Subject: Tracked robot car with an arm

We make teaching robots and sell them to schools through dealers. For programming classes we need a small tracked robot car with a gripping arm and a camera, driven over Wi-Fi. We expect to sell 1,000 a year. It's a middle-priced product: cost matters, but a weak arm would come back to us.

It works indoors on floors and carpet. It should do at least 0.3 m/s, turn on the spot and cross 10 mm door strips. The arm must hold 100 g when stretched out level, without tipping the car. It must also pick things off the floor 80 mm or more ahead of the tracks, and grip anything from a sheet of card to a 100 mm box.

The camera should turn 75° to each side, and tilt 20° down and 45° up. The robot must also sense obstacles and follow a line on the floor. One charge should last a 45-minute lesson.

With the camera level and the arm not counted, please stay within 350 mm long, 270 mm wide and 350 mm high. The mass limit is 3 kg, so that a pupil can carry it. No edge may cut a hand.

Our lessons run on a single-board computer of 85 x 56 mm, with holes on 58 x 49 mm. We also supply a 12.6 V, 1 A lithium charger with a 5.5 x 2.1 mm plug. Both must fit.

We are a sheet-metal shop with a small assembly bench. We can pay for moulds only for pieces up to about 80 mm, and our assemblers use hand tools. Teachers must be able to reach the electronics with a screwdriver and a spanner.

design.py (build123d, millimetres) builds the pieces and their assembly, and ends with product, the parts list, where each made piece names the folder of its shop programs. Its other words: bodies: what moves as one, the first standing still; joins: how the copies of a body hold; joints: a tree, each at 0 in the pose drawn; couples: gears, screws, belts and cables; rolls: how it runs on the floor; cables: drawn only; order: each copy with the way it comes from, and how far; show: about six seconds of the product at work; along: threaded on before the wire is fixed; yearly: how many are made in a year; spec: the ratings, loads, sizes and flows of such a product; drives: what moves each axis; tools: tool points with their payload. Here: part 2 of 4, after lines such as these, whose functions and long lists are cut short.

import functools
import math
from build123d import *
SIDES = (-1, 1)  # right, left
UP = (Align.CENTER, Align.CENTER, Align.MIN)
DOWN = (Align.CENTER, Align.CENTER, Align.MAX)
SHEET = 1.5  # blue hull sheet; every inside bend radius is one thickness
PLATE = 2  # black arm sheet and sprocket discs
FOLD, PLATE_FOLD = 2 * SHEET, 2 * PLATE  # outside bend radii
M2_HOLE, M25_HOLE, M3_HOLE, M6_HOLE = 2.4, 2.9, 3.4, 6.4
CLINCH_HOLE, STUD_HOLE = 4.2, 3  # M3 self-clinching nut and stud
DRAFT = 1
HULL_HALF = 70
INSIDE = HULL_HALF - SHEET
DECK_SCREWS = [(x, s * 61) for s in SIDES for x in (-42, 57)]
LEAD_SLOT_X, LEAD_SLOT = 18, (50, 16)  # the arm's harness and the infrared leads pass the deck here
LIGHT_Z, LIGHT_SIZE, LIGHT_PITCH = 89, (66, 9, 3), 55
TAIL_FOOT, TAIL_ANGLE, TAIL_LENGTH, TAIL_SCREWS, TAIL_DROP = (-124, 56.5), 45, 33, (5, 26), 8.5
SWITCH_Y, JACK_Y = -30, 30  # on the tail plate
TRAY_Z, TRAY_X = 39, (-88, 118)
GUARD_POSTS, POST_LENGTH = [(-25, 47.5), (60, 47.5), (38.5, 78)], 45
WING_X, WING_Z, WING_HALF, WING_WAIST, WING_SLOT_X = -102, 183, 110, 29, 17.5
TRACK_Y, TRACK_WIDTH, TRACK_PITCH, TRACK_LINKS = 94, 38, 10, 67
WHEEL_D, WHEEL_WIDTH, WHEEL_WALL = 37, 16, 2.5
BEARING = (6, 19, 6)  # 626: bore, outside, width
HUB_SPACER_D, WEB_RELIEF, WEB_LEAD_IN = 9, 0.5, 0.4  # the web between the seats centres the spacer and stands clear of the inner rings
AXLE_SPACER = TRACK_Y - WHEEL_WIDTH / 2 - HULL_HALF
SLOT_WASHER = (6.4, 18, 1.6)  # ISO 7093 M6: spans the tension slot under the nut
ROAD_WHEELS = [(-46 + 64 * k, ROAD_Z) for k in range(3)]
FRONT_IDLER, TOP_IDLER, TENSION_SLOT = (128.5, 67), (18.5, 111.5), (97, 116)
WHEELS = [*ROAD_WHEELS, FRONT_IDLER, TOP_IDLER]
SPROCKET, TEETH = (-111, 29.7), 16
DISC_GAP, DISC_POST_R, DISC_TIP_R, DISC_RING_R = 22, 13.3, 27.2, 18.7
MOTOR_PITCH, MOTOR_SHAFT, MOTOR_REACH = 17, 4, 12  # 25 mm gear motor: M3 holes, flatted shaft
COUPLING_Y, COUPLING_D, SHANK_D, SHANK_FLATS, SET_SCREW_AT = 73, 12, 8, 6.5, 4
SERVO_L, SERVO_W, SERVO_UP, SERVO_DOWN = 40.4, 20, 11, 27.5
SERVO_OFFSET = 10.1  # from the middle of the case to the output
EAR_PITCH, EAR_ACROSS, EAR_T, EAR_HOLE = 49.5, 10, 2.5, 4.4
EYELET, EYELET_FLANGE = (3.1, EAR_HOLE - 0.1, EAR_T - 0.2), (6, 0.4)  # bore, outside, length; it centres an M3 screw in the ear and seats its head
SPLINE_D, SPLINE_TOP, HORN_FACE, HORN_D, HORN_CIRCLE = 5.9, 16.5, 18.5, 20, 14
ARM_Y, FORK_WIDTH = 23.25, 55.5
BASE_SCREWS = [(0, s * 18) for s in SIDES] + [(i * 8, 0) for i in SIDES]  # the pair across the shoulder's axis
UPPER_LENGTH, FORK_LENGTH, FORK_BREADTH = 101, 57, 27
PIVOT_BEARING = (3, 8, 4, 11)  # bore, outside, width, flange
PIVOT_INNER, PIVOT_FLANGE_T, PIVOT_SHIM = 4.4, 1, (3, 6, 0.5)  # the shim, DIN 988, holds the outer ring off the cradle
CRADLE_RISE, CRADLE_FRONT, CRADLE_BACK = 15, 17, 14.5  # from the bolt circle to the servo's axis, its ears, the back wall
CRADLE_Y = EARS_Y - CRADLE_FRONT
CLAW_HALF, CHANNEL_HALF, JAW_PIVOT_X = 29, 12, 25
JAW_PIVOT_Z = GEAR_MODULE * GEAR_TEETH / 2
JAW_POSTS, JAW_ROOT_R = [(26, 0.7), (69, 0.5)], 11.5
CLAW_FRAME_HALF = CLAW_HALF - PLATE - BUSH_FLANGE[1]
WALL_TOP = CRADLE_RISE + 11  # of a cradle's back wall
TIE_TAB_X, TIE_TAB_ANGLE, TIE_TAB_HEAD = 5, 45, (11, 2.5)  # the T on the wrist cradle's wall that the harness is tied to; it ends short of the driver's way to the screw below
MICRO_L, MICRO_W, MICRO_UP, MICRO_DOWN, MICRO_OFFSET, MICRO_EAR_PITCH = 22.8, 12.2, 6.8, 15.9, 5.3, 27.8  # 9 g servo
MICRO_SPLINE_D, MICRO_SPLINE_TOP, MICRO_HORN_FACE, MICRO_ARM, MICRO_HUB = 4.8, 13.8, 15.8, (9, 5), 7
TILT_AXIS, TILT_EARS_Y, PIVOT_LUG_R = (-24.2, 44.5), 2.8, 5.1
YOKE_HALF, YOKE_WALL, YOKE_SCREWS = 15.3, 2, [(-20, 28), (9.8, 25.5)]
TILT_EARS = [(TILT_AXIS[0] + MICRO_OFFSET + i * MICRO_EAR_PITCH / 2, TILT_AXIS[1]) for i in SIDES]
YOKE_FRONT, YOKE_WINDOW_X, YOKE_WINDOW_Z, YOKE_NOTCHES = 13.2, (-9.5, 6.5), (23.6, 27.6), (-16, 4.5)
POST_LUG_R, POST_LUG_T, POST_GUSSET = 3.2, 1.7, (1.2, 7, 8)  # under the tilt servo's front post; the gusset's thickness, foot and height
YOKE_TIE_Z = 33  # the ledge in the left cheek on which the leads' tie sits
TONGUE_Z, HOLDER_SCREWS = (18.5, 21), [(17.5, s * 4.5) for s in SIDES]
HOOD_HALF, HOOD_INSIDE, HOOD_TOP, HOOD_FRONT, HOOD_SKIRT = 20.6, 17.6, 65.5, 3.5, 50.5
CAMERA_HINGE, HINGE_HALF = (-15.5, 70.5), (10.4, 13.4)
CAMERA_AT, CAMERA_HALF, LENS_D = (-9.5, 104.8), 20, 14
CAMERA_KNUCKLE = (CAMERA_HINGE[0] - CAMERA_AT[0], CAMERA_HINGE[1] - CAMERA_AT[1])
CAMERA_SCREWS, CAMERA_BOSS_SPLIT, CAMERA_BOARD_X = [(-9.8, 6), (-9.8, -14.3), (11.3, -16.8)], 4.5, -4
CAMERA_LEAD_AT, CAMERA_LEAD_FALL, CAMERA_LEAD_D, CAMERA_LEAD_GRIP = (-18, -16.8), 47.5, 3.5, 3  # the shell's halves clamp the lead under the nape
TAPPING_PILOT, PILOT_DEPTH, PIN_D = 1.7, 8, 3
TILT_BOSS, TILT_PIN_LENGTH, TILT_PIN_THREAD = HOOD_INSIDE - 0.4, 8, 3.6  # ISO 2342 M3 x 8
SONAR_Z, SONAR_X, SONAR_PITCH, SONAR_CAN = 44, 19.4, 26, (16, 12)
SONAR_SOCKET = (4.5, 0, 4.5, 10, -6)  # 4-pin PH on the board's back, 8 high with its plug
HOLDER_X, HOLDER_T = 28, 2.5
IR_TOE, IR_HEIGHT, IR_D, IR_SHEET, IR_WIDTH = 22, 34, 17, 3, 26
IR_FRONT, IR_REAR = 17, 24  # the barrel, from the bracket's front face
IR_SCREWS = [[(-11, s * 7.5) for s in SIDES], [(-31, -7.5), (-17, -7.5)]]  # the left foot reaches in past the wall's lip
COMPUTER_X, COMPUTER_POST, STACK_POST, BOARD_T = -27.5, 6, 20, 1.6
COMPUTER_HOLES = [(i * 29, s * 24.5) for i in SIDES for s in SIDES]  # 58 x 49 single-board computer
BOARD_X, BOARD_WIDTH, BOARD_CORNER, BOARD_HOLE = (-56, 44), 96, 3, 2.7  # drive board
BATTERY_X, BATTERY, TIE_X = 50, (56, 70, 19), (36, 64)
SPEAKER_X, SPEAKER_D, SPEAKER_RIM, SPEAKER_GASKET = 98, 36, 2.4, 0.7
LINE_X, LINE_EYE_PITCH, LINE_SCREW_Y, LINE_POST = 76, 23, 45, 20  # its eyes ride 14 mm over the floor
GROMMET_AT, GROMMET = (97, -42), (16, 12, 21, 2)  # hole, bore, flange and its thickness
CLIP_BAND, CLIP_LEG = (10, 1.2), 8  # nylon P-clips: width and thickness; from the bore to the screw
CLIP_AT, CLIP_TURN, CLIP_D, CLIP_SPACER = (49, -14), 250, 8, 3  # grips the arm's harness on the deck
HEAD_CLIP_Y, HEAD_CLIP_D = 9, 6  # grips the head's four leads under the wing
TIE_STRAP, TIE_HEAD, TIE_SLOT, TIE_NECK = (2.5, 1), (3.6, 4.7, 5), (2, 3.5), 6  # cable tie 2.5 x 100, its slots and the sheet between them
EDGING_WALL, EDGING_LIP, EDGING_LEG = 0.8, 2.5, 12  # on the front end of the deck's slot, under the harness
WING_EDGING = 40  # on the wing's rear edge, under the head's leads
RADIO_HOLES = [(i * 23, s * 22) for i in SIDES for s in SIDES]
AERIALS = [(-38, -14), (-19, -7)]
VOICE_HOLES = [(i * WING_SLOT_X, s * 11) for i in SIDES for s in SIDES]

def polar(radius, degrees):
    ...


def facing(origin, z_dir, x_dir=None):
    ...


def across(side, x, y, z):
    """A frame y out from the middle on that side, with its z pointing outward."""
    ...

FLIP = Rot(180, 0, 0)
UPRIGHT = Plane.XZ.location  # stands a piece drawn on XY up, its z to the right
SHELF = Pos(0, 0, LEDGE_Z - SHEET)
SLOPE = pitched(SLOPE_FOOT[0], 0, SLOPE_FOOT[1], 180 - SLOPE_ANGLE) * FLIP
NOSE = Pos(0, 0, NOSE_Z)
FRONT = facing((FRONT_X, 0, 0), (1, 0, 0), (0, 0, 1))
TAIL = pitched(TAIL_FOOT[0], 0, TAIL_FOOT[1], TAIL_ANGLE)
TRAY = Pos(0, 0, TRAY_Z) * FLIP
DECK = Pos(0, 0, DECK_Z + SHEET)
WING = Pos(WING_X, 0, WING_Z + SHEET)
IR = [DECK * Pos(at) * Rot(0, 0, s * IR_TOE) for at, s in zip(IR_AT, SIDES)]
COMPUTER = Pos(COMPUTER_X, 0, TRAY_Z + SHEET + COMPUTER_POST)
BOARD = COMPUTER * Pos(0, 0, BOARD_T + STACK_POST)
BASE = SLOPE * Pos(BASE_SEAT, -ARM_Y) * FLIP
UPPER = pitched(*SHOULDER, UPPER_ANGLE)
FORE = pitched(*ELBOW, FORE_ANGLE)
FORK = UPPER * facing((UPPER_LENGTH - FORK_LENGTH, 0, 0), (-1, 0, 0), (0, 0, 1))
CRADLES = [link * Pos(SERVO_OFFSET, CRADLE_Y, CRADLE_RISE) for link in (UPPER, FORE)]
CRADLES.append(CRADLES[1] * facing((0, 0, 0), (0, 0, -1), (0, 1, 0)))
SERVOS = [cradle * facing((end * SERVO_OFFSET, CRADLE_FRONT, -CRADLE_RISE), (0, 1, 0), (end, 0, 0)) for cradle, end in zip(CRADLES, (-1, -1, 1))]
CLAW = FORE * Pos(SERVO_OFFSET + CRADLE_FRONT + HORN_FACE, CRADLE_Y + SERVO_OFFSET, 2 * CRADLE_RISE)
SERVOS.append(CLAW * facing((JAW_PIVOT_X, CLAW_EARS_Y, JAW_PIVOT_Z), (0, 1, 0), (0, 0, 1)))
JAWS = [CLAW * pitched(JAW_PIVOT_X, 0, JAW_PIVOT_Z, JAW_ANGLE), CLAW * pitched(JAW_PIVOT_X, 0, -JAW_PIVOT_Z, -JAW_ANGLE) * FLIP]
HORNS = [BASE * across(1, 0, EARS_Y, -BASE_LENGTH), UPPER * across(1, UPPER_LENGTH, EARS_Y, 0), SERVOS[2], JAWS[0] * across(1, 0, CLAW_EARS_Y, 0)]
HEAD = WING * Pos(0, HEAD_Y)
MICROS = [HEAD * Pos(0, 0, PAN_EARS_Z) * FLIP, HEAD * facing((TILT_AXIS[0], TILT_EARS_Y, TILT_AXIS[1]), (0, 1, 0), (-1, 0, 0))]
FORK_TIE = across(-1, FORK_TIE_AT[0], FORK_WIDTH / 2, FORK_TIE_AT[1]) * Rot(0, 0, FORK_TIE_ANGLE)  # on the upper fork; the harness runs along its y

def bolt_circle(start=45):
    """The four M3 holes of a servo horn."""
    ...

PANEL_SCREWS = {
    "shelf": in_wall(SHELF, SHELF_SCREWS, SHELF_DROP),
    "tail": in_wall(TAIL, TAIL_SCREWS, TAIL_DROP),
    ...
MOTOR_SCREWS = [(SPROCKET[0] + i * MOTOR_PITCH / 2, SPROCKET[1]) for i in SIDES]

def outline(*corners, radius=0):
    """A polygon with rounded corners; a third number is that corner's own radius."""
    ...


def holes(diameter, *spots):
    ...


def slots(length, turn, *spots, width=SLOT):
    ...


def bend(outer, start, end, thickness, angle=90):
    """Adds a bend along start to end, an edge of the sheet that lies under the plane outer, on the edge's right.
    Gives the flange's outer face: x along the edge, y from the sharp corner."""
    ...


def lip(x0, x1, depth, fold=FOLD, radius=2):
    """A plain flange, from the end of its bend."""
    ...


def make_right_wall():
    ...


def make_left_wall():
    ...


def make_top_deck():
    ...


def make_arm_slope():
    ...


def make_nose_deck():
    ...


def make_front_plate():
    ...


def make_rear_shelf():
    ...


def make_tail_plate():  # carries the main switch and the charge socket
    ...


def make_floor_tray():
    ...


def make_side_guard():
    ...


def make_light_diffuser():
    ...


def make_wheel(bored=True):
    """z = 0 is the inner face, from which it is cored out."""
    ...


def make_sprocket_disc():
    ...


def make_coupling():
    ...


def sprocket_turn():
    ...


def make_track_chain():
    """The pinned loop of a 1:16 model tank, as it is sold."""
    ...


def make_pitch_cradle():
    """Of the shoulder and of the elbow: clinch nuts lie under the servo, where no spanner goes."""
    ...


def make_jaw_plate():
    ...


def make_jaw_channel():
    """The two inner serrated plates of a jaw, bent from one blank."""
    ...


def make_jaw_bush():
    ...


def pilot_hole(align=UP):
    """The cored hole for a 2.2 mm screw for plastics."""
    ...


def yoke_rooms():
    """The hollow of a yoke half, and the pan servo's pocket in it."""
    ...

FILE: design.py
def yoke_half(crown):
    """Drawn on its parting face, z outward; crown is the upper edge of its cheek."""
    with BuildPart() as half:
        with BuildSketch():
            Polygon((-23.6, 16), (-12, 16), (-12, 12.5), (12.8, 12.5), (12.8, TONGUE_Z[0]), (22.5, TONGUE_Z[0]), (22.5, TONGUE_Z[1]), (12.8, TONGUE_Z[1]), (12.8, 22.4), (-23.6, 22.4), align=None)
        extrude(amount=8.4, taper=0.6)
        with BuildSketch():
            Polygon((-23.2, 26), (-19.5, 21.4), (YOKE_FRONT, 21.4), (YOKE_FRONT, 27.7), *crown, (-23.2, 35), align=None)
        extrude(amount=YOKE_HALF, taper=0.6)
        add(yoke_rooms(), mode=Mode.SUBTRACT)
        with Locations((sum(YOKE_WINDOW_X) / 2, sum(YOKE_WINDOW_Z) / 2, YOKE_HALF)):
            Box(YOKE_WINDOW_X[1] - YOKE_WINDOW_X[0], YOKE_WINDOW_Z[1] - YOKE_WINDOW_Z[0], YOKE_WALL, align=DOWN, mode=Mode.SUBTRACT)
        with BuildSketch(Plane.XY.offset(7.4)), Locations(*[(x, 21.4) for x in YOKE_NOTCHES]):
            Polygon((-0.7, -1.6), (0.7, -1.6), (1.4, -0.1), (-1.4, -0.1), align=None)
        extrude(amount=1, taper=-DRAFT, mode=Mode.SUBTRACT)
    return half.part


def lead_notch():
    """Lets the tilt servo's lead out past the rear post; it is cored through the cheek."""
    x, z = TILT_EARS[0]
    return Solid.extrude_taper(Pos(x + 1.75, z, 8) * Face.make_rect(1.7, 5), (0, 0, YOKE_HALF - 8), -DRAFT)


def post_lug():
    """Carries the tilt servo's front post: a lug behind the cheek's sloping edge, and a gusset from the post down to the cheek."""
    (x, z), (thick, foot, height), floor = TILT_EARS[1], POST_GUSSET, YOKE_HALF - YOKE_WALL
    with BuildPart() as lug:
        with BuildSketch(Plane.XY.offset(floor)), Locations((x, z)):
            add(outline((-9, 0), (POST_LUG_R, -8), (POST_LUG_R, POST_LUG_R, POST_LUG_R), (-9, POST_LUG_R)))
        extrude(amount=POST_LUG_T, taper=DRAFT)
        for level, width, reach in ((floor, thick, foot), (floor - height, thick - 0.2, 2)):
            with BuildSketch(Plane.XY.offset(level)), Locations((x, z - 1)):
                Rectangle(width, reach - 1, align=(Align.CENTER, Align.MAX))
        loft()
    return lug.part


def make_right_yoke(drilled=True):
    x, z = TILT_AXIS
    with BuildPart() as yoke:
        add(yoke_half([(-12.8, 48.7), (x - 9, z + 3.5), (x - 11.6, z + 2), (x - 11.6, z - 2.6)]))
        with BuildSketch(Plane.XY.offset(YOKE_HALF - 0.6)):  # the window runs out to the cheek's front and lower edges
            add(outline((YOKE_WINDOW_X[0], 20), (YOKE_FRONT + 1, 20), (YOKE_FRONT + 1, YOKE_WINDOW_Z[1]), (YOKE_WINDOW_X[0], YOKE_WINDOW_Z[1])))
        extrude(amount=0.6, mode=Mode.SUBTRACT)
        add(post_lug())
        with Locations((x, z, YOKE_HALF)):
            Cone(3.5, 3.4, TILT_BOSS - YOKE_HALF, align=UP)
        with Locations(*[(*ear, -TILT_EARS_Y) for ear in TILT_EARS]):  # posts for the tilt servo's ears
            Cone(2.2, 2.4, TILT_EARS_Y + YOKE_HALF - YOKE_WALL, align=UP)
            pilot_hole()
        add(lead_notch(), mode=Mode.SUBTRACT)
        with Locations(*YOKE_SCREWS):  # these run on to the cheek, and core out their corners
            Cone(TAPPING_PILOT / 2 + 0.05, TAPPING_PILOT / 2 - 0.07, YOKE_HALF - YOKE_WALL, align=UP, mode=Mode.SUBTRACT)
        if drilled:
            tongue_hole()
            with Locations((x, z, YOKE_HALF - YOKE_WALL)):
                Cylinder(PIN_D / 2, 10, align=UP, mode=Mode.SUBTRACT)  # M3, for the tilt pin
    return yoke.part


def make_left_yoke(drilled=True):
    with BuildPart() as yoke:
        front, rear = YOKE_WINDOW_X[1], YOKE_WINDOW_X[1] - TIE_SLOT[1]
        add(yoke_half([(front, YOKE_TIE_Z), (rear, YOKE_TIE_Z), (rear, YOKE_TIE_Z + 3), (-11.5, 47.7), (-13.8, 47.7), (-14.4, 39)]))
        with Locations(*YOKE_SCREWS):
            Cone(M2_HOLE / 2 + 0.15, M2_HOLE / 2, YOKE_HALF, align=UP, mode=Mode.SUBTRACT)
        if drilled:
            tongue_hole()
        mirror(about=Plane.XY, mode=Mode.REPLACE)
    return yoke.part


def tongue_hole():
    with Locations(facing((HOLDER_SCREWS[1][0], TONGUE_Z[0] - 1, HOLDER_SCREWS[1][1]), (0, 1, 0))):
        Cylinder(M2_HOLE / 2, 5, align=UP, mode=Mode.SUBTRACT)


def hood_arch():
    """The lower edge of the hood's cheeks, from the lug forward: (x, z)."""
    x, z = TILT_AXIS
    return [(x + 3.6, z - 3.5), (-14.5, 49.5), (-11, HOOD_SKIRT), (HOOD_FRONT + 2, HOOD_SKIRT)]


def hood_tab():
    """The flat tab that stands out from the right cheek."""
    return outline((-21, 1 - HOOD_HALF), (-21, -29, 1), (-10, -29, 1), (-10, 1 - HOOD_HALF))


def hood_room():
    with BuildPart() as room:
        for x0, x1, half, top in ((-34, -8, HOOD_INSIDE, HOOD_TOP - 2), (-10, HOOD_FRONT - 1.8, HOOD_INSIDE - 1.8, HOOD_TOP - 4)):
            with BuildSketch(Plane.XY.offset(38)):
                add(outline((x0, -half), (x1, -half), (x1, half), (x0, half)))
            extrude(amount=top - 38, taper=0.6)
        for width, reach in ((MICRO_ARM[1] + 0.35, MICRO_ARM[0] + 0.3), (MICRO_HUB + 0.5, 0)):  # the tilt horn slides in: a key for its arm, a way and a seat for its hub
            with BuildSketch(Plane.XY.offset(38)):
                with Locations((TILT_AXIS[0], HOOD_INSIDE - 1)):
                    Rectangle(width, 2 * (TILT_EARS_Y + MICRO_HORN_FACE - HOOD_INSIDE + 1.17))
            extrude(amount=TILT_AXIS[1] + reach - 38, taper=0.6)
        with Locations(across(1, TILT_AXIS[0], TILT_EARS_Y + MICRO_HORN_FACE + 0.03, TILT_AXIS[1])):
            Cylinder(MICRO_HUB / 2 + 0.15, 2, align=DOWN)
    return room.part


def make_tilt_hood(drilled=True):
    x, z = TILT_AXIS
    with BuildPart() as hood:
        with BuildSketch(Plane.XZ):
            Polygon((x - 4.9, z + 1), *hood_arch()[:3], (-5.8, HOOD_SKIRT), (-6.3, HOOD_TOP), (-20, HOOD_TOP), (x - 0.5, 62), (x - 3.6, 53), align=None)
            with Locations(TILT_AXIS):
                Circle(PIVOT_LUG_R)
        extrude(amount=HOOD_HALF + 1, both=True)
        with BuildSketch(Plane.XY.offset(z - 6)):
            Rectangle(80, 2 * HOOD_HALF)
        extrude(amount=30, taper=0.6, mode=Mode.INTERSECT)
        with BuildSketch(Plane.XY.offset(HOOD_SKIRT)):
            add(outline((-8, -HOOD_INSIDE), (HOOD_FRONT, -HOOD_INSIDE), (HOOD_FRONT, HOOD_INSIDE), (-8, HOOD_INSIDE)))
        extrude(amount=HOOD_TOP - 2.2 - HOOD_SKIRT, taper=DRAFT)
        fillet(hood.edges().filter_by(Axis.Y).group_by(Axis.X)[-2], 2)
        with BuildSketch(Plane.XZ.offset(HOOD_INSIDE - 2)):  # the right cheek is narrower than the one that holds the horn
            Polygon((-32, z + 3), (x - 4.1, z + 3), (-21.5, HOOD_SKIRT + 1.5), (-21.2, HOOD_TOP - 3.5), (-18.5, HOOD_TOP - 2.5), (-18.4, HOOD_TOP), (-32, HOOD_TOP), align=None)
        extrude(amount=8, mode=Mode.SUBTRACT)
        extrude(Plane.XY.offset(HOOD_SKIRT) * hood_tab(), amount=1.5)
        add(hood_room(), mode=Mode.SUBTRACT)
        add(hinge_lugs())
        if drilled:
            for spot, side, d, reach in hood_holes():
                with Locations(across(side, spot[0], reach, spot[1])):
                    Cylinder(d / 2, 12, align=UP, mode=Mode.SUBTRACT)
    return hood.part


def hood_holes():
    """Spot, side, diameter, and how far from the middle each hole begins."""
    return [(TILT_AXIS, -1, PIN_D + 0.2, HOOD_INSIDE - 1), (TILT_AXIS, 1, M2_HOLE, HOOD_INSIDE - 1), (CAMERA_HINGE, 1, M2_HOLE, HINGE_HALF[0] - 1)]


def hinge_lugs():
    x, z = CAMERA_HINGE
    with BuildPart() as lugs:
        with BuildSketch(Plane.XZ):
            add(outline((x - 4.4, HOOD_TOP - 0.5), (x + 4.8, HOOD_TOP - 0.5), (x + 3.3, z + 3.4, 3), (x - 3.3, z + 3.4, 3)))
        extrude(amount=HINGE_HALF[1], both=True)
        with BuildSketch(Plane.XY.offset(HOOD_TOP - 0.5)):
            with Locations(*[(x, s * sum(HINGE_HALF) / 2) for s in SIDES]):
                Rectangle(12, HINGE_HALF[1] - HINGE_HALF[0])
        extrude(amount=10, taper=0.6, mode=Mode.INTERSECT)
        with BuildSketch(Plane.XZ):  # the right lug is a fork, which takes the camera's pin
            add(outline((x - PIN_D / 2 - 0.1, z - PIN_D / 2 - 0.1, 1.5), (x + PIN_D / 2 + 0.1, z - PIN_D / 2 - 0.1, 1.5), (x + PIN_D / 2 + 0.2, z + 5), (x - PIN_D / 2 - 0.2, z + 5)))
        extrude(amount=HOOD_HALF, mode=Mode.SUBTRACT)
    return lugs.part


# The camera's outline (x, z) at three distances from its middle, from the nape over the crown to the chin
CAMERA_SKIN = {
    0: [(-21, -14), (-21, -1), (-18, 7.5), (-11, 17.5), (-1, 21.4), (13, 24.6), (20.4, 23.4), (20.8, 9.3), (18.6, 8.3), (18.6, 0), (19, -9.8), (21, -11.6), (21, -22), (19.5, -25), (-9, -25)],
    17: [(-20.6, -13.9), (-20.6, -1), (-17.6, 7.3), (-10.7, 17.1), (-1, 20.5), (8.5, 23), (11.8, 22.5), (13.2, 12), (11.5, 11), (13.5, 0.3), (16.5, -10.2), (19.2, -12.4), (19, -20), (14.2, -24.6), (-8.8, -24.6)],
    CAMERA_HALF: [(-19.8, -13.5), (-19.8, -1), (-16.8, 6.9), (-10, 15.9), (0, 18.3), (7, 20.3), (10, 20.4), (11.3, 12.3), (9.5, 11), (5, 0.8), (15.2, -11), (17.8, -12.9), (17.6, -19.7), (13.2, -24), (-8.4, -24)],
}
CHEEK_EDGE, CHEEK_STEP = [(9.6, 11.6), (4.8, 0.8), (15.4, -11.6)], 0.7  # the face lies a step behind the cheek
CAMERA_ROOM = {
    0: [(-19, -13.3), (-19, -1.3), (-16.2, 6.6), (-9.7, 15.9), (-0.4, 19.5), (12.8, 22.6), (18.4, 21.7), (18.6, 11.2), (16.6, 9.8), (16.6, 0), (17, -10.8), (19, -12.6), (19, -21.4), (18.3, -23), (-8.1, -23)],
    16: [(-18.6, -13.2), (-18.6, -1.3), (-15.8, 6.4), (-9.4, 15.5), (-0.4, 18.7), (8.4, 21), (10.2, 20.7), (11.2, 13.3), (9.5, 12), (11.4, 0.3), (14.6, -11.3), (17.2, -13.3), (17, -19.2), (13.4, -22.6), (-7.9, -22.6)],
    CAMERA_HALF - 2: [(-18.1, -12.9), (-18.1, -1.3), (-15.3, 6.1), (-9, 14.7), (0, 17.3), (7, 19.2), (9, 19.1), (10, 13), (8.4, 11.6), (4.6, 0.8), (13.8, -11.9), (16.3, -13.7), (16.1, -18.9), (12.7, -22.2), (-7.6, -22.2)],
}


def faceted(sections):
    return Solid.make_loft([Wire.make_polygon([(x, y, z) for x, y in corners]) for z, corners in sections.items()], ruled=True)


def camera_rooms():
    """The hollow of a camera half and of its neck, and the openings for the lens, the microphone and the lead."""
    x = CAMERA_KNUCKLE[0]
    neck = Solid.extrude_taper(outline((x - 2, -28.5), (x + 2, -28.5), (x + 2, -21), (x - 2, -21)), (0, 0, 10.6), DRAFT)
    openings = [Solid.make_cylinder(d / 2, 10, Plane((start, z, 0), z_dir=(1, 0, 0))) for d, start, z in ((LENS_D + 0.2, 12, 0), (2.4, 14, 14))]
    inward = Vector(polar(1, CAMERA_LEAD_FALL))
    grip = Solid.make_cylinder(CAMERA_LEAD_GRIP / 2, 6, Plane(Vector(CAMERA_LEAD_AT) - inward * 2, z_dir=inward))
    return [faceted(CAMERA_ROOM), neck, *openings, grip]


def camera_half(knuckle, split):
    """knuckle: how far its half of the hinge reaches out; split: where its screw bosses end."""
    x, z = CAMERA_KNUCKLE
    ceiling = CAMERA_HALF - 1.5
    with BuildPart() as half:
        add(faceted(CAMERA_SKIN))
        with BuildSketch(Plane.XY.offset(CAMERA_HALF - CHEEK_STEP)):
            add(outline(*CHEEK_EDGE, (22, CHEEK_EDGE[-1][1]), (22, CHEEK_EDGE[0][1])))
        extrude(amount=2 * CHEEK_STEP, taper=-DRAFT, mode=Mode.SUBTRACT)
        with BuildSketch():
            with Locations((x, -27.2)):
                Rectangle(7.8, 6.4)
        extrude(amount=12.6, taper=DRAFT)
        with BuildSketch():
            add(outline((x - 3, -29), (x - 3, z - 3, 2.8), (x + 3, z - 3, 2.8), (x + 3, -29)))
        extrude(amount=knuckle, taper=0.6)
        add(camera_rooms(), mode=Mode.SUBTRACT)
        with BuildSketch(Plane.XY.offset(ceiling)):  # ribs that hold the camera's board
            with Locations((CAMERA_BOARD_X - 0.8, 0), (CAMERA_BOARD_X + BOARD_T + 0.8, 0)):
                Rectangle(1.4, 16)
        extrude(amount=-5, taper=0.6)
        with Locations(*[(*screw, split) for screw in CAMERA_SCREWS]):
            Cone(2.2, 2.45, ceiling - split, align=UP)
    return half.part


def make_right_camera_shell():
    with BuildPart() as shell:
        add(camera_half(HINGE_HALF[0] - 0.3, -CAMERA_BOSS_SPLIT))
        with Locations(*[(*screw, -CAMERA_BOSS_SPLIT) for screw in CAMERA_SCREWS]):
            pilot_hole()
        with Locations((*CAMERA_KNUCKLE, HINGE_HALF[0] - 0.3)):
            Cone(PIN_D / 2, PIN_D / 2 - 0.04, HINGE_HALF[1] - HINGE_HALF[0], align=UP)
    return shell.part


def make_left_camera_shell():
    with BuildPart() as shell:
        add(camera_half(HINGE_HALF[0], CAMERA_BOSS_SPLIT))
        with Locations(*CAMERA_SCREWS):
            Cone(M2_HOLE / 2 + 0.2, M2_HOLE / 2, CAMERA_HALF, align=UP, mode=Mode.SUBTRACT)
        with Locations((*CAMERA_KNUCKLE, HINGE_HALF[0])):
            pilot_hole(DOWN)
        mirror(about=Plane.XY, mode=Mode.REPLACE)
    return shell.part


def make_sonar_holder():
    """Drawn on its front face, y up from the yoke's tongue."""
    eye, fold, neck = SONAR_Z - TONGUE_Z[1], 2 * HOLDER_T, 9
    ear, lobe = SONAR_CAN[0] / 2 + 3.5, SONAR_PITCH / 2 + 1.5
    side = [(neck, fold), (neck, eye - ear, 2), (lobe + ear, eye - ear, 1.5), (lobe + ear, eye), (lobe, eye), (lobe, eye + 5)]
    with BuildPart() as holder:
        with BuildSketch():
            add(outline(*side, *[(-c[0], *c[1:]) for c in side[::-1]]))
            with Locations(*[(s * lobe, eye) for s in SIDES]):
                Circle(ear)
            holes(SONAR_CAN[0] + 0.2, *[(s * SONAR_PITCH / 2, eye) for s in SIDES])
        extrude(amount=-HOLDER_T)
        with BuildSketch(bend(Plane.XY, (neck, fold), (-neck, fold), HOLDER_T)):
            add(lip(-neck, neck, HOLDER_X - 13.6, fold))
            slots(8 + M2_HOLE, 90, *[(y, HOLDER_X - x + 4) for x, y in HOLDER_SCREWS], width=M2_HOLE)  # open to the rear: with its nuts eased it slides off, sonar and all
        extrude(amount=-HOLDER_T)
    return holder.part


def make_drive_board():
    with BuildPart() as board:
        with BuildSketch():
            with Locations((sum(BOARD_X) / 2, 0)):
                RectangleRounded(BOARD_X[1] - BOARD_X[0], BOARD_WIDTH, BOARD_CORNER)
            holes(BOARD_HOLE, *COMPUTER_HOLES)
        extrude(amount=BOARD_T)
    return board.part


# ---- Standard parts
PAN_HEADS = {2: (4, 1.6), 2.2: (4.2, 1.8), 2.5: (5, 2.1), 3: (5.6, 2.4), 4: (8, 3.1), 6: (12, 4.6)}
NUTS = {2: (4, 1.6), 2.5: (5, 2), 3: (5.5, 2.4), 4: (7, 3.2), 6: (10, 5.2)}


@functools.cache
def make_screw(d, length):
    head, high = PAN_HEADS[d]
    point, tip = (1.76, 0.2) if d == 2.2 else (0.12 * d, 0.38 * d)
    with BuildPart() as screw:
        with BuildSketch(Plane.XZ):
            with BuildLine():
                Polyline((0.3 * head, high), (0, high), (0, -length), (tip, -length), (d / 2, point - length), (d / 2, 0), (head / 2, 0), (head / 2, 0.42 * high))
                RadiusArc((head / 2, 0.42 * high), (0.3 * head, high), -0.9 * high)
            make_face()
        revolve(axis=Axis.Z)
        with Locations((0, 0, high)), PolarLocations(0, 2, angular_range=180):
            Box(0.52 * head, 0.12 * head, 0.55 * high, align=DOWN, mode=Mode.SUBTRACT)
    return screw.part


@functools.cache
def make_nut(d, collar=0):
    flats, high = NUTS[d]
    with BuildPart() as nut:
        with BuildSketch():
            RegularPolygon(flats / 2, 6, major_radius=False)
        extrude(amount=high)
        if collar:
            with Locations((0, 0, high)):
                Cone(0.47 * flats, 0.4 * flats, collar, align=UP)
        Cylinder(d / 2, high + collar, align=UP, mode=Mode.SUBTRACT)
    return nut.part


@functools.cache
def make_sleeve(bore, outside, length):
    with BuildPart() as sleeve:
        Cylinder(outside / 2, length, align=UP)
        Cylinder(bore / 2, length, align=UP, mode=Mode.SUBTRACT)
    return sleeve.part


def make_eyelet():
    """z = 0 is the face under its flange."""
    bore, outside, length = EYELET
    with BuildPart() as eyelet:
        Cylinder(EYELET_FLANGE[0] / 2, EYELET_FLANGE[1], align=UP)
        Cylinder(outside / 2, length, align=DOWN)
        Cylinder(bore / 2, 4 * length, mode=Mode.SUBTRACT)
    return eyelet.part


def make_clinch_nut():
    with BuildPart() as nut:
        Cylinder(3.15, 1.5, align=UP)
        Cylinder(CLINCH_HOLE / 2, 0.9, align=DOWN)
        Cylinder(1.5, 4, mode=Mode.SUBTRACT)
    return nut.part


@functools.cache
def make_post(d, length, stud=6):
    """Hexagon standoff on z = 0, with a stud below or tapped at both ends."""
    depth = min(length - 0.5, 8)
    with BuildPart() as post:
        with BuildSketch():
            RegularPolygon(NUTS[d][0] / 2, 6, major_radius=False)
        extrude(amount=length)
        with Locations((0, 0, length)):
            Cylinder(d / 2, depth, align=DOWN, mode=Mode.SUBTRACT)
        if stud:
            Cylinder(d / 2, stud, align=DOWN)
        else:
            Cylinder(d / 2, depth, align=UP, mode=Mode.SUBTRACT)
    return post.part


def make_thumb_screw():
    with BuildPart() as screw:
        Cylinder(6, 4, align=UP)
        fillet(screw.edges().sort_by(Axis.Z)[-1], 0.8)
        Cylinder(1.5, 6, align=DOWN)
    return screw.part


def make_set_screw():
    with BuildPart() as screw:
        Cylinder(1.5, 4, align=DOWN)
        chamfer(screw.edges().sort_by(Axis.Z)[0], 0.35)
        with BuildSketch():
            RegularPolygon(0.75, 6, major_radius=False)
        extrude(amount=-1.5, mode=Mode.SUBTRACT)
    return screw.part


def make_tilt_pin():
    """Slotted headless screw with a plain shank; z = 0 is where its thread ends."""
    with BuildPart() as pin:
        with Locations((0, 0, TILT_PIN_LENGTH - TILT_PIN_THREAD)):
            Cylinder(PIN_D / 2, TILT_PIN_LENGTH, align=DOWN)
            chamfer(pin.edges().filter_by(GeomType.CIRCLE), 0.3)
            Box(PIN_D, 0.5, 0.9, align=DOWN, mode=Mode.SUBTRACT)
    return pin.part


def make_clinch_stud():
    """z = 0 is its flush head, in the sheet's far face."""
    with BuildPart() as stud:
        Cylinder(STUD_HOLE / 2, 12, align=UP)
        chamfer(stud.edges().sort_by(Axis.Z)[-1], 0.35)
    return stud.part


def make_grommet():
    hole, bore, flange, thick = GROMMET
    with BuildPart() as grommet:
        with Locations((0, 0, thick / 2), (0, 0, -SHEET - thick / 2)):
            Cylinder(flange / 2, thick)
        fillet(grommet.edges().filter_by(GeomType.CIRCLE), 0.4 * thick)
        Cylinder(hole / 2, SHEET, align=DOWN)
        Cylinder(bore / 2, 4 * thick, mode=Mode.SUBTRACT)
    return grommet.part


def make_slot_edging():
    """Edge strip, laid round the end of a slot: z = 0 is the sheet's top, the origin the centre of that end."""
    with BuildPart() as edging:
        for grow, low, high, mode in ((EDGING_LIP, -SHEET - EDGING_WALL, EDGING_WALL, Mode.ADD), (-EDGING_WALL, -SHEET - EDGING_WALL, EDGING_WALL, Mode.SUBTRACT)):
            with BuildSketch(Plane.XY.offset(low)), Locations((-EDGING_LEG, 0)):
                SlotCenterToCenter(2 * EDGING_LEG, LEAD_SLOT[1] + 2 * grow)
            extrude(amount=high - low, mode=mode)
        with BuildSketch(), Locations((-EDGING_LEG, 0)):
            SlotCenterToCenter(2 * EDGING_LEG, 2 * LEAD_SLOT[1])
            SlotCenterToCenter(2 * EDGING_LEG, LEAD_SLOT[1], mode=Mode.SUBTRACT)
        extrude(amount=-SHEET, mode=Mode.SUBTRACT)
        split(bisect_by=Plane.YZ.offset(-EDGING_LEG))
    return edging.part


def make_wing_edging():
    """Edge strip: z = 0 is the sheet's top, x = 0 its edge."""
    with BuildPart() as edging:
        with Locations((-EDGING_WALL, 0, EDGING_WALL)):
            Box(EDGING_LIP + EDGING_WALL, WING_EDGING, SHEET + 2 * EDGING_WALL, align=(Align.MIN, Align.CENTER, Align.MAX))
        fillet(edging.edges().filter_by(Axis.Y).group_by(Axis.X)[0], EDGING_WALL)
        Box(EDGING_LIP, WING_EDGING, SHEET, align=(Align.MIN, Align.CENTER, Align.MAX), mode=Mode.SUBTRACT)
    return edging.part

def make_p_clip(bore):
    """Drawn closed: its legs lie on z = 0, the leads run along y."""
    (width, band), reach = CLIP_BAND, bore / 2 + CLIP_LEG
    with BuildPart() as clip:
        with BuildSketch(Plane.XZ):
            Polygon((0, 0), (reach + width / 2, 0), (reach + width / 2, 2 * band), (0, 2 * band), align=None)
            with Locations((0, bore / 2 + band)):
                Circle(bore / 2 + band)
                Circle(bore / 2, mode=Mode.SUBTRACT)
        extrude(amount=width / 2, both=True)
        fillet(clip.edges().filter_by(Axis.Z).group_by(Axis.X)[-1], 0.4 * width)
        with Locations((reach, 0)):
            Cylinder(2.2, 2 * band, align=UP, mode=Mode.SUBTRACT)
    return clip.part


def make_lead_tie(bundle, neck, thick):
    """Drawn tight round a bundle and the strip that it lies on: z = 0 is the strip's face, the bundle runs along y."""
    (width, strap), r = TIE_STRAP, bundle / 2
    with BuildPart() as tie:
        with BuildSketch(Plane.XZ):
            for grow, mode in ((strap, Mode.ADD), (0, Mode.SUBTRACT)):
                side = [(neck / 2 + grow, -thick - grow, grow), (neck / 2 + grow, 0), (r + grow, r)]
                add(outline(*side, *[(-c[0], *c[1:]) for c in side[::-1]]), mode=mode)
                with Locations((0, r)):
                    Circle(r + grow, mode=mode)
        extrude(amount=width / 2, both=True)
        with Locations((r + strap / 2, 0, max(r, 3))):
            Box(*TIE_HEAD, align=(Align.MIN, Align.CENTER, Align.CENTER))
    return tie.part


def make_bearing_outer():
    with BuildPart() as ring:
        add(make_sleeve(10.4, *BEARING[1:]))
        with Locations((0, 0, 0), (0, 0, BEARING[2])):
            Cylinder(8, 0.6, mode=Mode.SUBTRACT)  # shields
    return ring.part


def make_pivot_outer():
    """Flanged bearing; z = 0 is the face under its flange."""
    _, outside, width, flange = PIVOT_BEARING
    with BuildPart() as ring:
        Cylinder(flange / 2, PIVOT_FLANGE_T, align=UP)
        Cylinder(outside / 2, width - PIVOT_FLANGE_T, align=DOWN)
        Cylinder(PIVOT_INNER / 2 + 0.1, 2 * width, mode=Mode.SUBTRACT)
        with Locations((0, 0, PIVOT_FLANGE_T), (0, 0, PIVOT_FLANGE_T - width)):
            Cylinder(outside / 2 - 0.6, 0.5, mode=Mode.SUBTRACT)  # shields
    return ring.part


# ---- Bought units
def make_motor_case():
    with BuildPart() as case:
        Cylinder(12.5, 21, align=DOWN)
        with Locations((0, 0, -21)):
            Cylinder(12.2, 30.8, align=DOWN)
        Cylinder(3.5, 2.5, align=UP)
        with Locations((0, 0, -51.8)):
            Cylinder(3.2, 1.5, align=DOWN)
            with Locations((8.5, 0), (-8.5, 0)):
                Box(2.4, 0.6, 4, align=DOWN)  # terminals
        with Locations((0, 0, -6)):
            Cylinder(MOTOR_SHAFT / 2 + 0.03, 10, align=UP, mode=Mode.SUBTRACT)
        with Locations(*[(i * MOTOR_PITCH / 2, 0) for i in SIDES]):
            Cylinder(1.5, 6, align=DOWN, mode=Mode.SUBTRACT)
    return case.part


def make_motor_shaft():
    with BuildPart() as shaft:
        with Locations((0, 0, MOTOR_REACH)):
            Cylinder(MOTOR_SHAFT / 2, MOTOR_REACH + 5.9, align=DOWN)
        with Locations((0, 2.5, MOTOR_REACH)):
            Box(MOTOR_SHAFT, 2, 8, align=DOWN, mode=Mode.SUBTRACT)
    return shaft.part


def servo_case(length, width, up, down, offset, ear_holes, collar, spline):
    with BuildPart() as case:
        with BuildSketch(Plane.XY.offset(-down)), Locations((-offset, 0)):
            RectangleRounded(length, width, width / 16)
        extrude(amount=up + down)
        for z in (-1.5, 5 - down):  # seams between lid, middle and floor
            with BuildSketch(Plane.XY.offset(z)), Locations((-offset, 0)):
                Rectangle(length + 1, width + 1)
                RectangleRounded(length - 0.5, width - 0.5, width / 16, mode=Mode.SUBTRACT)
            extrude(amount=0.3, mode=Mode.SUBTRACT)
        with BuildSketch(), Locations((-offset, 0)):
            RectangleRounded(2 * ear_holes[1][0][0] + ear_holes[0] + 0.6 + (width < 15) * 2, width - 0.6, 1.5)
            holes(ear_holes[0], *[(i * x, y) for i in SIDES for x, y in ear_holes[1]])
        extrude(amount=EAR_T)
        with BuildSketch(Plane.XY.offset(up)):
            Circle(collar[0] / 2)
            with Locations((-0.55 * collar[0], 0)):
                Circle(collar[0] / 4)
        extrude(amount=collar[1])
        with Locations((0, 0, up - 2)):
            Cylinder(spline / 2 + 0.05, 10, align=UP, mode=Mode.SUBTRACT)
    return case.part


def make_servo_case():
    with BuildPart() as case:
        add(servo_case(SERVO_L, SERVO_W, SERVO_UP, SERVO_DOWN, SERVO_OFFSET, (EAR_HOLE, [(EAR_PITCH / 2, s * EAR_ACROSS / 2) for s in SIDES]), (13, 1.5), SPLINE_D))
        with Locations((SERVO_L / 2 - SERVO_OFFSET, 0, 4 - SERVO_DOWN)):
            Box(2, 6, 3.4)  # the lead's grommet
        with BuildSketch(Plane.YZ.offset(-SERVO_L / 2 - SERVO_OFFSET)), Locations((0, 4 - SERVO_DOWN)):
            Rectangle(7.6, 5)  # the groove round the blank outlet at the other end
            Rectangle(5.6, 3, mode=Mode.SUBTRACT)
        extrude(amount=0.6, mode=Mode.SUBTRACT)
    return case.part


def make_micro_case():
    return servo_case(MICRO_L, MICRO_W, MICRO_UP, MICRO_DOWN, MICRO_OFFSET, (2.3, [(MICRO_EAR_PITCH / 2, 0)]), (11.4, 4), MICRO_SPLINE_D)


def servo_output(d, low, top, screw):
    with BuildPart() as output:
        with Locations((0, 0, top)):
            Cylinder(d / 2, top - low, align=DOWN)
            Cylinder(screw / 2, 5.5, align=DOWN, mode=Mode.SUBTRACT)
    return output.part


def make_servo_output():
    return servo_output(SPLINE_D, SERVO_UP - 1.95, SPLINE_TOP, 3)


def make_micro_output():
    return servo_output(MICRO_SPLINE_D, MICRO_UP - 1.95, MICRO_SPLINE_TOP, 2)


def make_servo_horn():
    with BuildPart() as horn:
        with Locations((0, 0, HORN_FACE)):
            Cylinder(HORN_D / 2, 3, align=DOWN)
            Cylinder(4.5, 5.5, align=DOWN)
            with Locations((0, 0), *bolt_circle(0)):
                Cylinder(1.5, 6, align=DOWN, mode=Mode.SUBTRACT)
            Cylinder(1.6, 6, align=DOWN, mode=Mode.SUBTRACT)
        Cylinder(SPLINE_D / 2, SPLINE_TOP, align=UP, mode=Mode.SUBTRACT)
    return horn.part


def make_micro_horn():  # its arm is snipped to the length of its pocket
    with BuildPart() as horn:
        with BuildSketch(Plane.XY.offset(MICRO_HORN_FACE)), Locations(((MICRO_ARM[0] - MICRO_ARM[1] / 2) / 2, 0)):
            SlotOverall(MICRO_ARM[0] + MICRO_ARM[1] / 2, MICRO_ARM[1])
        extrude(amount=-2)
        with Locations((0, 0, MICRO_HORN_FACE)):
            Cylinder(MICRO_HUB / 2, 4.6, align=DOWN)
        Cylinder(MICRO_SPLINE_D / 2, MICRO_SPLINE_TOP, align=UP, mode=Mode.SUBTRACT)
        Cylinder(1.1, MICRO_HORN_FACE, align=UP, mode=Mode.SUBTRACT)
    return horn.part


def module(size, mounts, hole, *parts, middle=(0, 0)):
    """A bought circuit board on z = 0; parts are boxes (x, y, length, width, height), below it where the height is negative."""
    with BuildPart() as board:
        with BuildSketch():
            with Locations(middle):
                RectangleRounded(*size, 1.5)
            if mounts:
                holes(hole, *mounts)
        extrude(amount=BOARD_T)
        for x, y, length, width, height in parts:
            with Locations((x, y, BOARD_T if height > 0 else 0)):
                Box(length, width, abs(height), align=UP if height > 0 else DOWN)
    return board.part


def make_computer():
    return module((85, 56), COMPUTER_HOLES, 2.7, (-45, 19, 17, 13.2, 15.5), (-45, 1, 17, 13.2, 15.5), (-43, -17.5, 21, 16, 13.5), (0, -24.5, 51, 5, 8.5), (3, -4, 15, 15, 2.4), (-12, -4, 10, 14, 1.2),
                  (21, 25, 9, 7, 3.2), (7, 25, 7, 7, 3), (-7, 25, 7, 7, 3), (-57, 19, 7, 12, 6), (27, 0, 11, 12, -1.4), middle=(-10, 0))


def make_battery():
    with BuildPart() as pack:
        with BuildSketch(Plane.XZ), Locations((0, BATTERY[2] / 2)):
            RectangleRounded(BATTERY[0], BATTERY[2], 8)
        extrude(amount=BATTERY[1] / 2, both=True)
        fillet(pack.edges().group_by(Axis.Y)[0] + pack.edges().group_by(Axis.Y)[-1], 1.5)
    return pack.part


def make_cable_tie():
    """Closed round the battery and the tray; z = 0 is the tray's top."""
    high = BATTERY[2] + SHEET
    with BuildPart() as tie:
        with BuildSketch(Plane.YZ), Locations((0, high / 2 - SHEET)):
            RectangleRounded(BATTERY[1] + 2.2, high + 2.2, 1.3)
            RectangleRounded(BATTERY[1], high, 0.2, mode=Mode.SUBTRACT)
        extrude(amount=1.8, both=True)
        with Locations((0, -20, BATTERY[2] + 0.5)):
            Box(6, 6, 4.5, align=UP)
    return tie.part


def make_speaker_basket():
    """z = 0 is the front of the gasket; the magnet points to -z."""
    rim, edge, top = SPEAKER_D / 2, SPEAKER_D / 2 - SPEAKER_RIM - 0.8, -SPEAKER_GASKET
    with BuildPart() as basket:
        with BuildSketch(Plane.XZ):
            Polygon((0, -3), (0, -5.5), (8, -5.5), (8, -3.5), (14.9, -3.5), (edge + 0.5, top - 0.5), (rim, top - 0.5), (rim, top), (edge, top), (14.5, -3), align=None)
        revolve(axis=Axis.Z)
        with PolarLocations(11.25, 6):
            Cylinder(1.5, 5.5, align=DOWN, mode=Mode.SUBTRACT)
    return basket.part


def make_speaker_cone():
    edge, top = SPEAKER_D / 2 - SPEAKER_RIM, -SPEAKER_GASKET
    film = [(edge, top), (edge - 3.3, top), (5.8, -2.4), (2.9, -1.3), (0, -1)]
    with BuildPart() as cone:
        with BuildSketch(Plane.XZ):
            Polygon(*film, *[(r, z + 0.25) for r, z in film[::-1]], align=None)
        revolve(axis=Axis.Z)
    return cone.part


def make_speaker_gasket():
    with BuildPart() as gasket:
        Cylinder(SPEAKER_D / 2, SPEAKER_GASKET, align=DOWN)
        Cylinder(SPEAKER_D / 2 - SPEAKER_RIM, SPEAKER_GASKET, align=DOWN, mode=Mode.SUBTRACT)
    return gasket.part


def make_speaker_terminals():
    with BuildPart() as terminals:
        with Locations((0, -11.25, -3.5)):
            Box(6, 5.9, 0.8, align=DOWN)
    return terminals.part


def make_line_sensor():
    return module((14, 2 * LINE_SCREW_Y + 8), [(0, s * LINE_SCREW_Y) for s in SIDES], 3.2, *[(0, (k - 1.5) * LINE_EYE_PITCH, 3.5, 6, -3.4) for k in range(4)], (3, -28, 6, 14, 4.5))


def make_light_strip():
    return module((9, 64), [(0, s * LIGHT_PITCH / 2) for s in SIDES], 3.2, *[(0, 9 * k, 5, 5, 1.4) for k in range(-2, 3)], (0, 0, 5, 8, -5))


def make_display():
    return module((12, 38), None, 0, (0, -2, 11.5, 30, 1.6), (0, 17, 10, 2.5, 4))


def make_voice_module():
    return module((42, 29), VOICE_HOLES, 3.2, (11, 0, 6, 12, 5), (-9, 0, 8, 8, 4.5), (1, 0, 7, 7, 1.2))


def make_radio_board():
    return module((53, 51), RADIO_HOLES, 3.2, (6, 2, 20, 30, 3), (20, 4, 5.5, 12, 5.5), (-21, 6, 9, 14, 6))


def make_aerial_sockets():
    """Two brass coaxial sockets, one with an elbow; z = 0 is the radio board's top."""
    (x0, y0), (x1, y1) = AERIALS
    with BuildPart() as sockets:
        with Locations((x1, y1), (x1, y0)):
            Box(6.4, 6.4, 2, align=UP)
        with BuildSketch(Plane.XY.offset(2)), Locations((x1, y1)):
            RegularPolygon(4, 6, major_radius=False)
        extrude(amount=13)
        with Locations((x1, y0, 2)):
            Box(6.4, 6.4, 9, align=UP)
        with BuildSketch(Plane.YZ.offset(x1 - 6)), Locations((y0, 7.5)):
            RegularPolygon(4, 6, major_radius=False)
        extrude(amount=-6)
        with Locations(facing((x1, y0, 7.5), (-1, 0, 0))):
            Cylinder(2.8, x1 - x0, align=UP)
        with Locations((x0, y0, 4)):
            Box(7, 7, 7.5, align=UP)
    return sockets.part


def make_aerial():
    with BuildPart() as rod:
        Cylinder(3.6, 39, align=UP)
        fillet(rod.edges().sort_by(Axis.Z)[-1], 2)
    return rod.part


def make_sonar_board():
    return module((20, 45), [(i * 8.3, s * 20.5) for i in SIDES for s in SIDES], 1.8, (-2, 0, 5, 28, -1.6), SONAR_SOCKET, (-7, 0, 4, 10, 3),
                  *[(8, 2 * k - 3, 1.2, 1.2, 1) for k in range(4)])


def make_sonar_can():
    with BuildPart() as can:
        Cylinder(SONAR_CAN[0] / 2, SONAR_CAN[1], align=UP)
        fillet(can.edges().sort_by(Axis.Z)[-1], 0.6)
        with Locations((0, 0, SONAR_CAN[1])):
            Cylinder(6.2, 1.5, align=DOWN, mode=Mode.SUBTRACT)
    return can.part


def make_sonar_mesh():
    with BuildPart() as mesh:
        Cylinder(6.2, 0.4, align=UP)
        Cone(3, 1.2, 1, align=UP)
    return mesh.part


def make_camera_module():
    """Board, lens holder and lens; z = 0 is the board's back."""
    front = 22.5 - CAMERA_BOARD_X
    with BuildPart() as camera:
        add(module((28, 2 * CAMERA_HALF - 5.5), None, 0, (0, 0, 15, 15, 8), (8, 0, 4, 9, -4)))
        Cylinder(LENS_D / 2, front, align=UP)
        chamfer(camera.edges().sort_by(Axis.Z)[-1], 0.6)
        with Locations((0, 0, front)):
            Cone(4, 5.8, 1.6, align=DOWN, mode=Mode.SUBTRACT)
        with Locations((0, 0, front - 8.5)):
            Sphere(7.9, arc_size1=58, align=None)
    return camera.part


def make_infrared_barrel():
    """z = 0 is the bracket's front face."""
    with BuildPart() as barrel:
        with Locations((0, 0, IR_FRONT)):
            Cylinder(IR_D / 2, IR_FRONT + IR_REAR, align=DOWN)
        chamfer(barrel.edges().sort_by(Axis.Z)[0], 1)
        with BuildSketch(Plane.XY.offset(2.5 - IR_REAR)):  # the seam of its rear cap
            Circle(IR_D / 2)
            Circle(IR_D / 2 - 0.4, mode=Mode.SUBTRACT)
        extrude(amount=0.4, mode=Mode.SUBTRACT)
    return barrel.part


def make_infrared_window():
    with BuildPart() as window:
        Cylinder(IR_D / 2, 2, align=UP)
        chamfer(window.edges().sort_by(Axis.Z)[-1], 0.5)
        with Locations((0, 0, 2)):
            Box(12, 7.5, 0.6, align=DOWN, mode=Mode.SUBTRACT)
    return window.part


def make_infrared_nut():
    with BuildPart() as nut:
        with BuildSketch():
            Circle(11)
            with PolarLocations(11.7, 12):
                Circle(1.4, mode=Mode.SUBTRACT)
        extrude(amount=5)
        Cylinder(11.5, 1.5, align=UP)
        Cylinder(IR_D / 2, 5, align=UP, mode=Mode.SUBTRACT)
    return nut.part


def make_rocker_switch():
    with BuildPart() as switch:
        Box(21, 15, 2, align=UP)
        Box(19, 12.7, 11, align=DOWN)
        with BuildSketch(Plane.XZ):
            Polygon((-8.3, 2), (8.3, 2), (8.3, 5.1), (0, 3.1), (-8.3, 3.1), align=None)
        extrude(amount=5, both=True)
        with Locations((3.5, 0, -11), (-3.5, 0, -11)):
            Box(0.8, 4.8, 6.1, align=DOWN)
    return switch.part


def make_charge_socket():
    with BuildPart() as socket:
        Cylinder(5, 2, align=UP)
        Cylinder(4, 8, align=DOWN)
        Cylinder(3.25, 13, align=DOWN)
        with Locations((0, 0, 2)):
            Cylinder(2.85, 9, align=DOWN, mode=Mode.SUBTRACT)
            Cylinder(1, 9, align=DOWN)
    return socket.part


def make_socket_nut():
    with BuildPart() as nut:
        with BuildSketch():
            RegularPolygon(5.5, 6, major_radius=False)
            holes(8, (0, 0))
        extrude(amount=2)
    return nut.part


# ---- Where the copies stand
def on(frame, spots, z=0):
    return [frame * Pos(x, y, z) for x, y in spots]


def under(frame, spots, z):
    return [place * FLIP for place in on(frame, spots, z)]


def outside(*spots, y=HULL_HALF):
    """Places on both side walls, the right one first."""
    return [across(s, x, y, z) for s in SIDES for x, z in spots]


def shifted(places, z, turned=False):
    return [place * Pos(0, 0, z) * (FLIP if turned else Pos()) for place in places]


AXLES = outside(*WHEELS, y=TRACK_Y - WHEEL_WIDTH / 2)
DRIVES = [across(s, SPROCKET[0], 0, SPROCKET[1]) * Rot(0, 0, -s * sprocket_turn()) for s in SIDES]
DISC_POSTS = [drive * Pos(*polar(DISC_POST_R, 120 * k), TRACK_Y) for drive in DRIVES for k in range(3)]
GUARD_Y = HULL_HALF + POST_LENGTH
SERVO_EARS = [servo * Pos(i * EAR_PITCH / 2 - SERVO_OFFSET, s * EAR_ACROSS / 2) for servo in SERVOS for i in SIDES for s in SIDES]
HORNS[2:] = [horn * Rot(0, 0, 45) for horn in HORNS[2:]]
PIVOTS = [link * across(-1, 0, FORK_WIDTH / 2, 0) for link in (UPPER, FORE)]
PIVOT_GAP = FORK_WIDTH / 2 + CRADLE_Y - CRADLE_BACK  # from the fork's outer face to the cradle: the bearing and its shim
ANGLE = UPPER * Pos(UPPER_LENGTH - FORK_LENGTH, 0, CRADLE_RISE + PLATE)
LINK_BOLTS = on(FORK, bolt_circle(), PLATE)
CRADLE_BOLTS = [place for cradle in CRADLES[:2] for place in on(cradle, bolt_circle(), PLATE)]
BASE_BOLTS = under(BASE, BASE_SCREWS, -PLATE)
JAW_PIVOTS = [CLAW * across(s, JAW_PIVOT_X, CLAW_FRAME_HALF, z * JAW_PIVOT_Z) for s, z in ((-1, 1), (-1, -1), (1, -1))]
JAW_POST_SEATS = [jaw * across(s, x, CHANNEL_HALF, z) for jaw in JAWS for s in SIDES for x, z in JAW_POSTS]
JAW_POST = CLAW_HALF - PLATE - CHANNEL_HALF
JAW_MID = CLAW_HALF - PLATE / 2
MICRO_HORNS = [micro * Rot(0, 0, 90) for micro in MICROS]
SONAR = HEAD * facing((SONAR_X - BOARD_T, 0, SONAR_Z), (1, 0, 0), (0, 0, -1))
SONAR_CANS = on(SONAR, [(0, s * SONAR_PITCH / 2) for s in SIDES], BOARD_T)
IR_AXES = [sensor * facing((0, 0, IR_HEIGHT), (1, 0, 0), (0, 1, 0)) for sensor in IR]
IR_BOLTS = [place for sensor, spots in zip(IR, IR_SCREWS) for place in on(sensor, spots)]
IR_FEET = [sensor * facing((0, 0, 0), (1, 0, 0), (0, 1, 0)) for sensor in IR]
CLIP = DECK * Pos(*CLIP_AT, CLIP_SPACER) * Rot(0, 0, CLIP_TURN)
HEAD_CLIP = WING * Pos(-WING_SLOT_X, HEAD_CLIP_Y, -SHEET) * FLIP * Rot(0, 0, -90)
CLIP_LOOP, HEAD_CLIP_LOOP = [screw * Pos(-bore / 2 - CLIP_LEG, 0) for screw, bore in ((CLIP, CLIP_D), (HEAD_CLIP, HEAD_CLIP_D))]
FORE_TIE = CRADLES[2] * Pos(-TIE_TAB_X, PLATE_FOLD - CRADLE_BACK, -WALL_TOP) * Rot(TIE_TAB_ANGLE + 90, 0, 0) * Pos(0, -TIE_SLOT[1] / 2, PLATE_FOLD)
UPPER_TIE = FORK * FORK_TIE
YOKE_TIE = HEAD * facing((YOKE_WINDOW_X[1] - TIE_SLOT[1] / 2, YOKE_HALF, (YOKE_WINDOW_Z[1] + YOKE_TIE_Z) / 2), (0, 1, 0), (0, 0, -1))
SPEAKER = Pos(SPEAKER_X, 0, TRAY_Z + SHEET) * FLIP
LIGHT_BOLTS = on(FRONT, [(LIGHT_Z, s * LIGHT_PITCH / 2) for s in SIDES])
LINE = Pos(LINE_X, 0, TRAY_Z - LINE_POST - BOARD_T)
LINE_BOLTS = on(LINE, [(0, s * LINE_SCREW_Y) for s in SIDES])
SWITCH, JACK = [TAIL * Pos(TAIL_LENGTH / 2, y) * Rot(0, 0, 90) for y in (SWITCH_Y, JACK_Y)]

if __name__ == "__main__":
    clinch, thumb, wheel, disc, coupling, track = make_clinch_nut(), make_thumb_screw(), make_wheel(), make_sprocket_disc(), make_coupling(), make_track_chain()
    guard, cradle, jaw_plate, channel, bush, stud = make_side_guard(), make_pitch_cradle(), make_jaw_plate(), make_jaw_channel(), make_jaw_bush(), make_clinch_stud()
    motor, shaft, set_screw, outer_ring, pivot_ring, tie = make_motor_case(), make_motor_shaft(), make_set_screw(), make_bearing_outer(), make_pivot_outer(), make_cable_tie()
    servo, output, horn, micro, micro_output, micro_horn = make_servo_case(), make_servo_output(), make_servo_horn(), make_micro_case(), make_micro_output(), make_micro_horn()
    barrel, window, barrel_nut, can, mesh, aerial = make_infrared_barrel(), make_infrared_window(), make_infrared_nut(), make_sonar_can(), make_sonar_mesh(), make_aerial()
    m3x6, m3x8, m3x10, m3_nut, m3_lock_nut = make_screw(3, 6), make_screw(3, 8), make_screw(3, 10), make_nut(3), make_nut(3, 1.6)
    m3_washer, eyelet = make_sleeve(3.2, 7, 0.5), make_eyelet()
    bearings = [axle * Pos(0, 0, z) for axle in AXLES for z in (0, WHEEL_WIDTH - BEARING[2])]
    assembly = Compound(children=[
        Pos(0, -HULL_HALF, 0) * UPRIGHT * make_right_wall(),  # Right wall-1
        Pos(0, HULL_HALF, 0) * UPRIGHT * make_left_wall(),  # Left wall-1
        TRAY * make_floor_tray(),  # Floor tray-1
        TAIL * make_tail_plate(),  # Tail plate-1
        SHELF * make_rear_shelf(),  # Rear shelf-1
        NOSE * make_nose_deck(),  # Nose deck-1
        FRONT * make_front_plate(),  # Front plate-1
        SLOPE * make_arm_slope(),  # Arm slope-1
        DECK * make_top_deck(),  # Top deck-1
        *[place * FLIP * clinch for spots in PANEL_SCREWS.values() for place in outside(*spots, y=INSIDE - SHEET)],  # Panel nut
        *[place * clinch for place in under(DECK, DECK_SCREWS, -2 * SHEET)],  # Deck nut
        *[place * m3x6 for place in outside(*PANEL_SCREWS["tail"], *PANEL_SCREWS["nose"], PANEL_SCREWS["front"][0])],  # Panel screw
        *[place * m3x6 for place in outside(PANEL_SCREWS["shelf"][0], PANEL_SCREWS["slope"][0])],  # Black panel screw
        *[place * thumb for place in outside(*[PANEL_SCREWS[name][1] for name in ("shelf", "front", "slope")])],  # Panel thumb screw
        *[place * m3x6 for place in on(DECK, DECK_SCREWS[::2])],  # Deck screw
        *[place * thumb for place in on(DECK, DECK_SCREWS[1::2])],  # Deck thumb screw
        DECK * Pos(LEAD_SLOT_X + (LEAD_SLOT[0] - LEAD_SLOT[1]) / 2, 0) * make_slot_edging(),  # Slot edging-1
        *[place * make_post(3, POST_LENGTH) for place in outside(*GUARD_POSTS)],  # Guard post
        *[place * FLIP * m3_nut for place in outside(GUARD_POSTS[2], y=INSIDE)],  # Post nut
        *[Pos(0, s * (GUARD_Y + SHEET / 2), 0) * UPRIGHT * guard for s in SIDES],  # Side guard
        *[place * thumb for place in outside(*GUARD_POSTS, y=GUARD_Y + SHEET)],  # Guard thumb screw
        FRONT * Pos(LIGHT_Z, 0) * make_light_diffuser(),  # Light diffuser-1
        FRONT * Pos(LIGHT_Z, 0, -SHEET - BOARD_T) * make_light_strip(),  # Light strip-1
        *[place * make_screw(3, 12) for place in shifted(LIGHT_BOLTS, LIGHT_SIZE[2])],  # Light screw
        *[place * m3_lock_nut for place in shifted(LIGHT_BOLTS, -SHEET - BOARD_T, True)],  # Light nut
        *[place * motor for place in outside(SPROCKET, y=INSIDE)],  # Gear motor
        *[place * shaft for place in shifted(DRIVES, INSIDE)],  # Motor shaft
        *[place * m3x6 for place in outside(*MOTOR_SCREWS)],  # Motor screw
        *[place * coupling for place in shifted(DRIVES, COUPLING_Y)],  # Coupling
        *[drive * facing((0, 5.5, COUPLING_Y + SET_SCREW_AT), (0, 1, 0)) * set_screw for drive in DRIVES],  # Set screw
        *[drive * Pos(0, 0, TRACK_Y + i * (DISC_GAP + PLATE) / 2) * disc for drive in DRIVES for i in SIDES],  # Sprocket disc
        *[place * make_post(3, DISC_GAP, 0) for place in shifted(DISC_POSTS, -DISC_GAP / 2)],  # Sprocket post
        *[place * m3x6 for place in shifted(DISC_POSTS, -DISC_GAP / 2 - PLATE, True) + shifted(DISC_POSTS, DISC_GAP / 2 + PLATE)],  # Sprocket screw
        *[place * make_sleeve(4.3, 9, 0.8) for place in shifted(DRIVES, TRACK_Y + DISC_GAP / 2 + PLATE)],  # Hub washer
        *[place * make_screw(4, 8) for place in shifted(DRIVES, TRACK_Y + DISC_GAP / 2 + PLATE + 0.8)],  # Hub screw
        *[place * wheel for place in AXLES],  # Wheel
        *[place * outer_ring for place in bearings],  # Bearing outer ring
        *[place * make_sleeve(BEARING[0], 10.2, BEARING[2]) for place in bearings],  # Bearing inner ring
        *[place * make_sleeve(6.2, HUB_SPACER_D, WHEEL_WIDTH - 2 * BEARING[2]) for place in shifted(AXLES, BEARING[2])],  # Bearing spacer
        *[place * make_sleeve(6.2, 10, AXLE_SPACER) for place in outside(*ROAD_WHEELS)],  # Axle spacer
        *[place * make_sleeve(6.2, 12, AXLE_SPACER) for place in outside(FRONT_IDLER, TOP_IDLER)],  # Idler spacer
        *[place * FLIP * make_sleeve(*SLOT_WASHER) for place in outside(TOP_IDLER, y=INSIDE)],  # Idler washer
        *[place * make_screw(6, 45) for place in shifted(AXLES, WHEEL_WIDTH)],  # Axle screw
        *[across(s, x, INSIDE - SLOT_WASHER[2] * ((x, z) == TOP_IDLER), z) * FLIP * make_nut(6, collar=1.8) for s in SIDES for x, z in WHEELS],  # Axle nut
        *[Pos(0, s * TRACK_Y, 0) * track for s in SIDES],  # Track chain
        Pos(BATTERY_X, 0, TRAY_Z + SHEET) * make_battery(),  # Battery-1
        *[Pos(x, 0, TRAY_Z + SHEET) * tie for x in TIE_X],  # Battery tie
        *[place * make_post(2.5, COMPUTER_POST) for place in on(COMPUTER, COMPUTER_HOLES, -COMPUTER_POST)],  # Computer post
        *[place * make_sleeve(2.7, 5.5, 0.4) for place in under(COMPUTER, COMPUTER_HOLES, -COMPUTER_POST - SHEET)],  # Earth washer
        *[place * make_nut(2.5) for place in under(COMPUTER, COMPUTER_HOLES, -COMPUTER_POST - SHEET - 0.4)],  # Computer nut
        COMPUTER * make_computer(),  # Computer-1
        *[place * make_post(2.5, STACK_POST) for place in on(COMPUTER, COMPUTER_HOLES, BOARD_T)],  # Stack post
        BOARD * make_drive_board(),  # Drive board-1
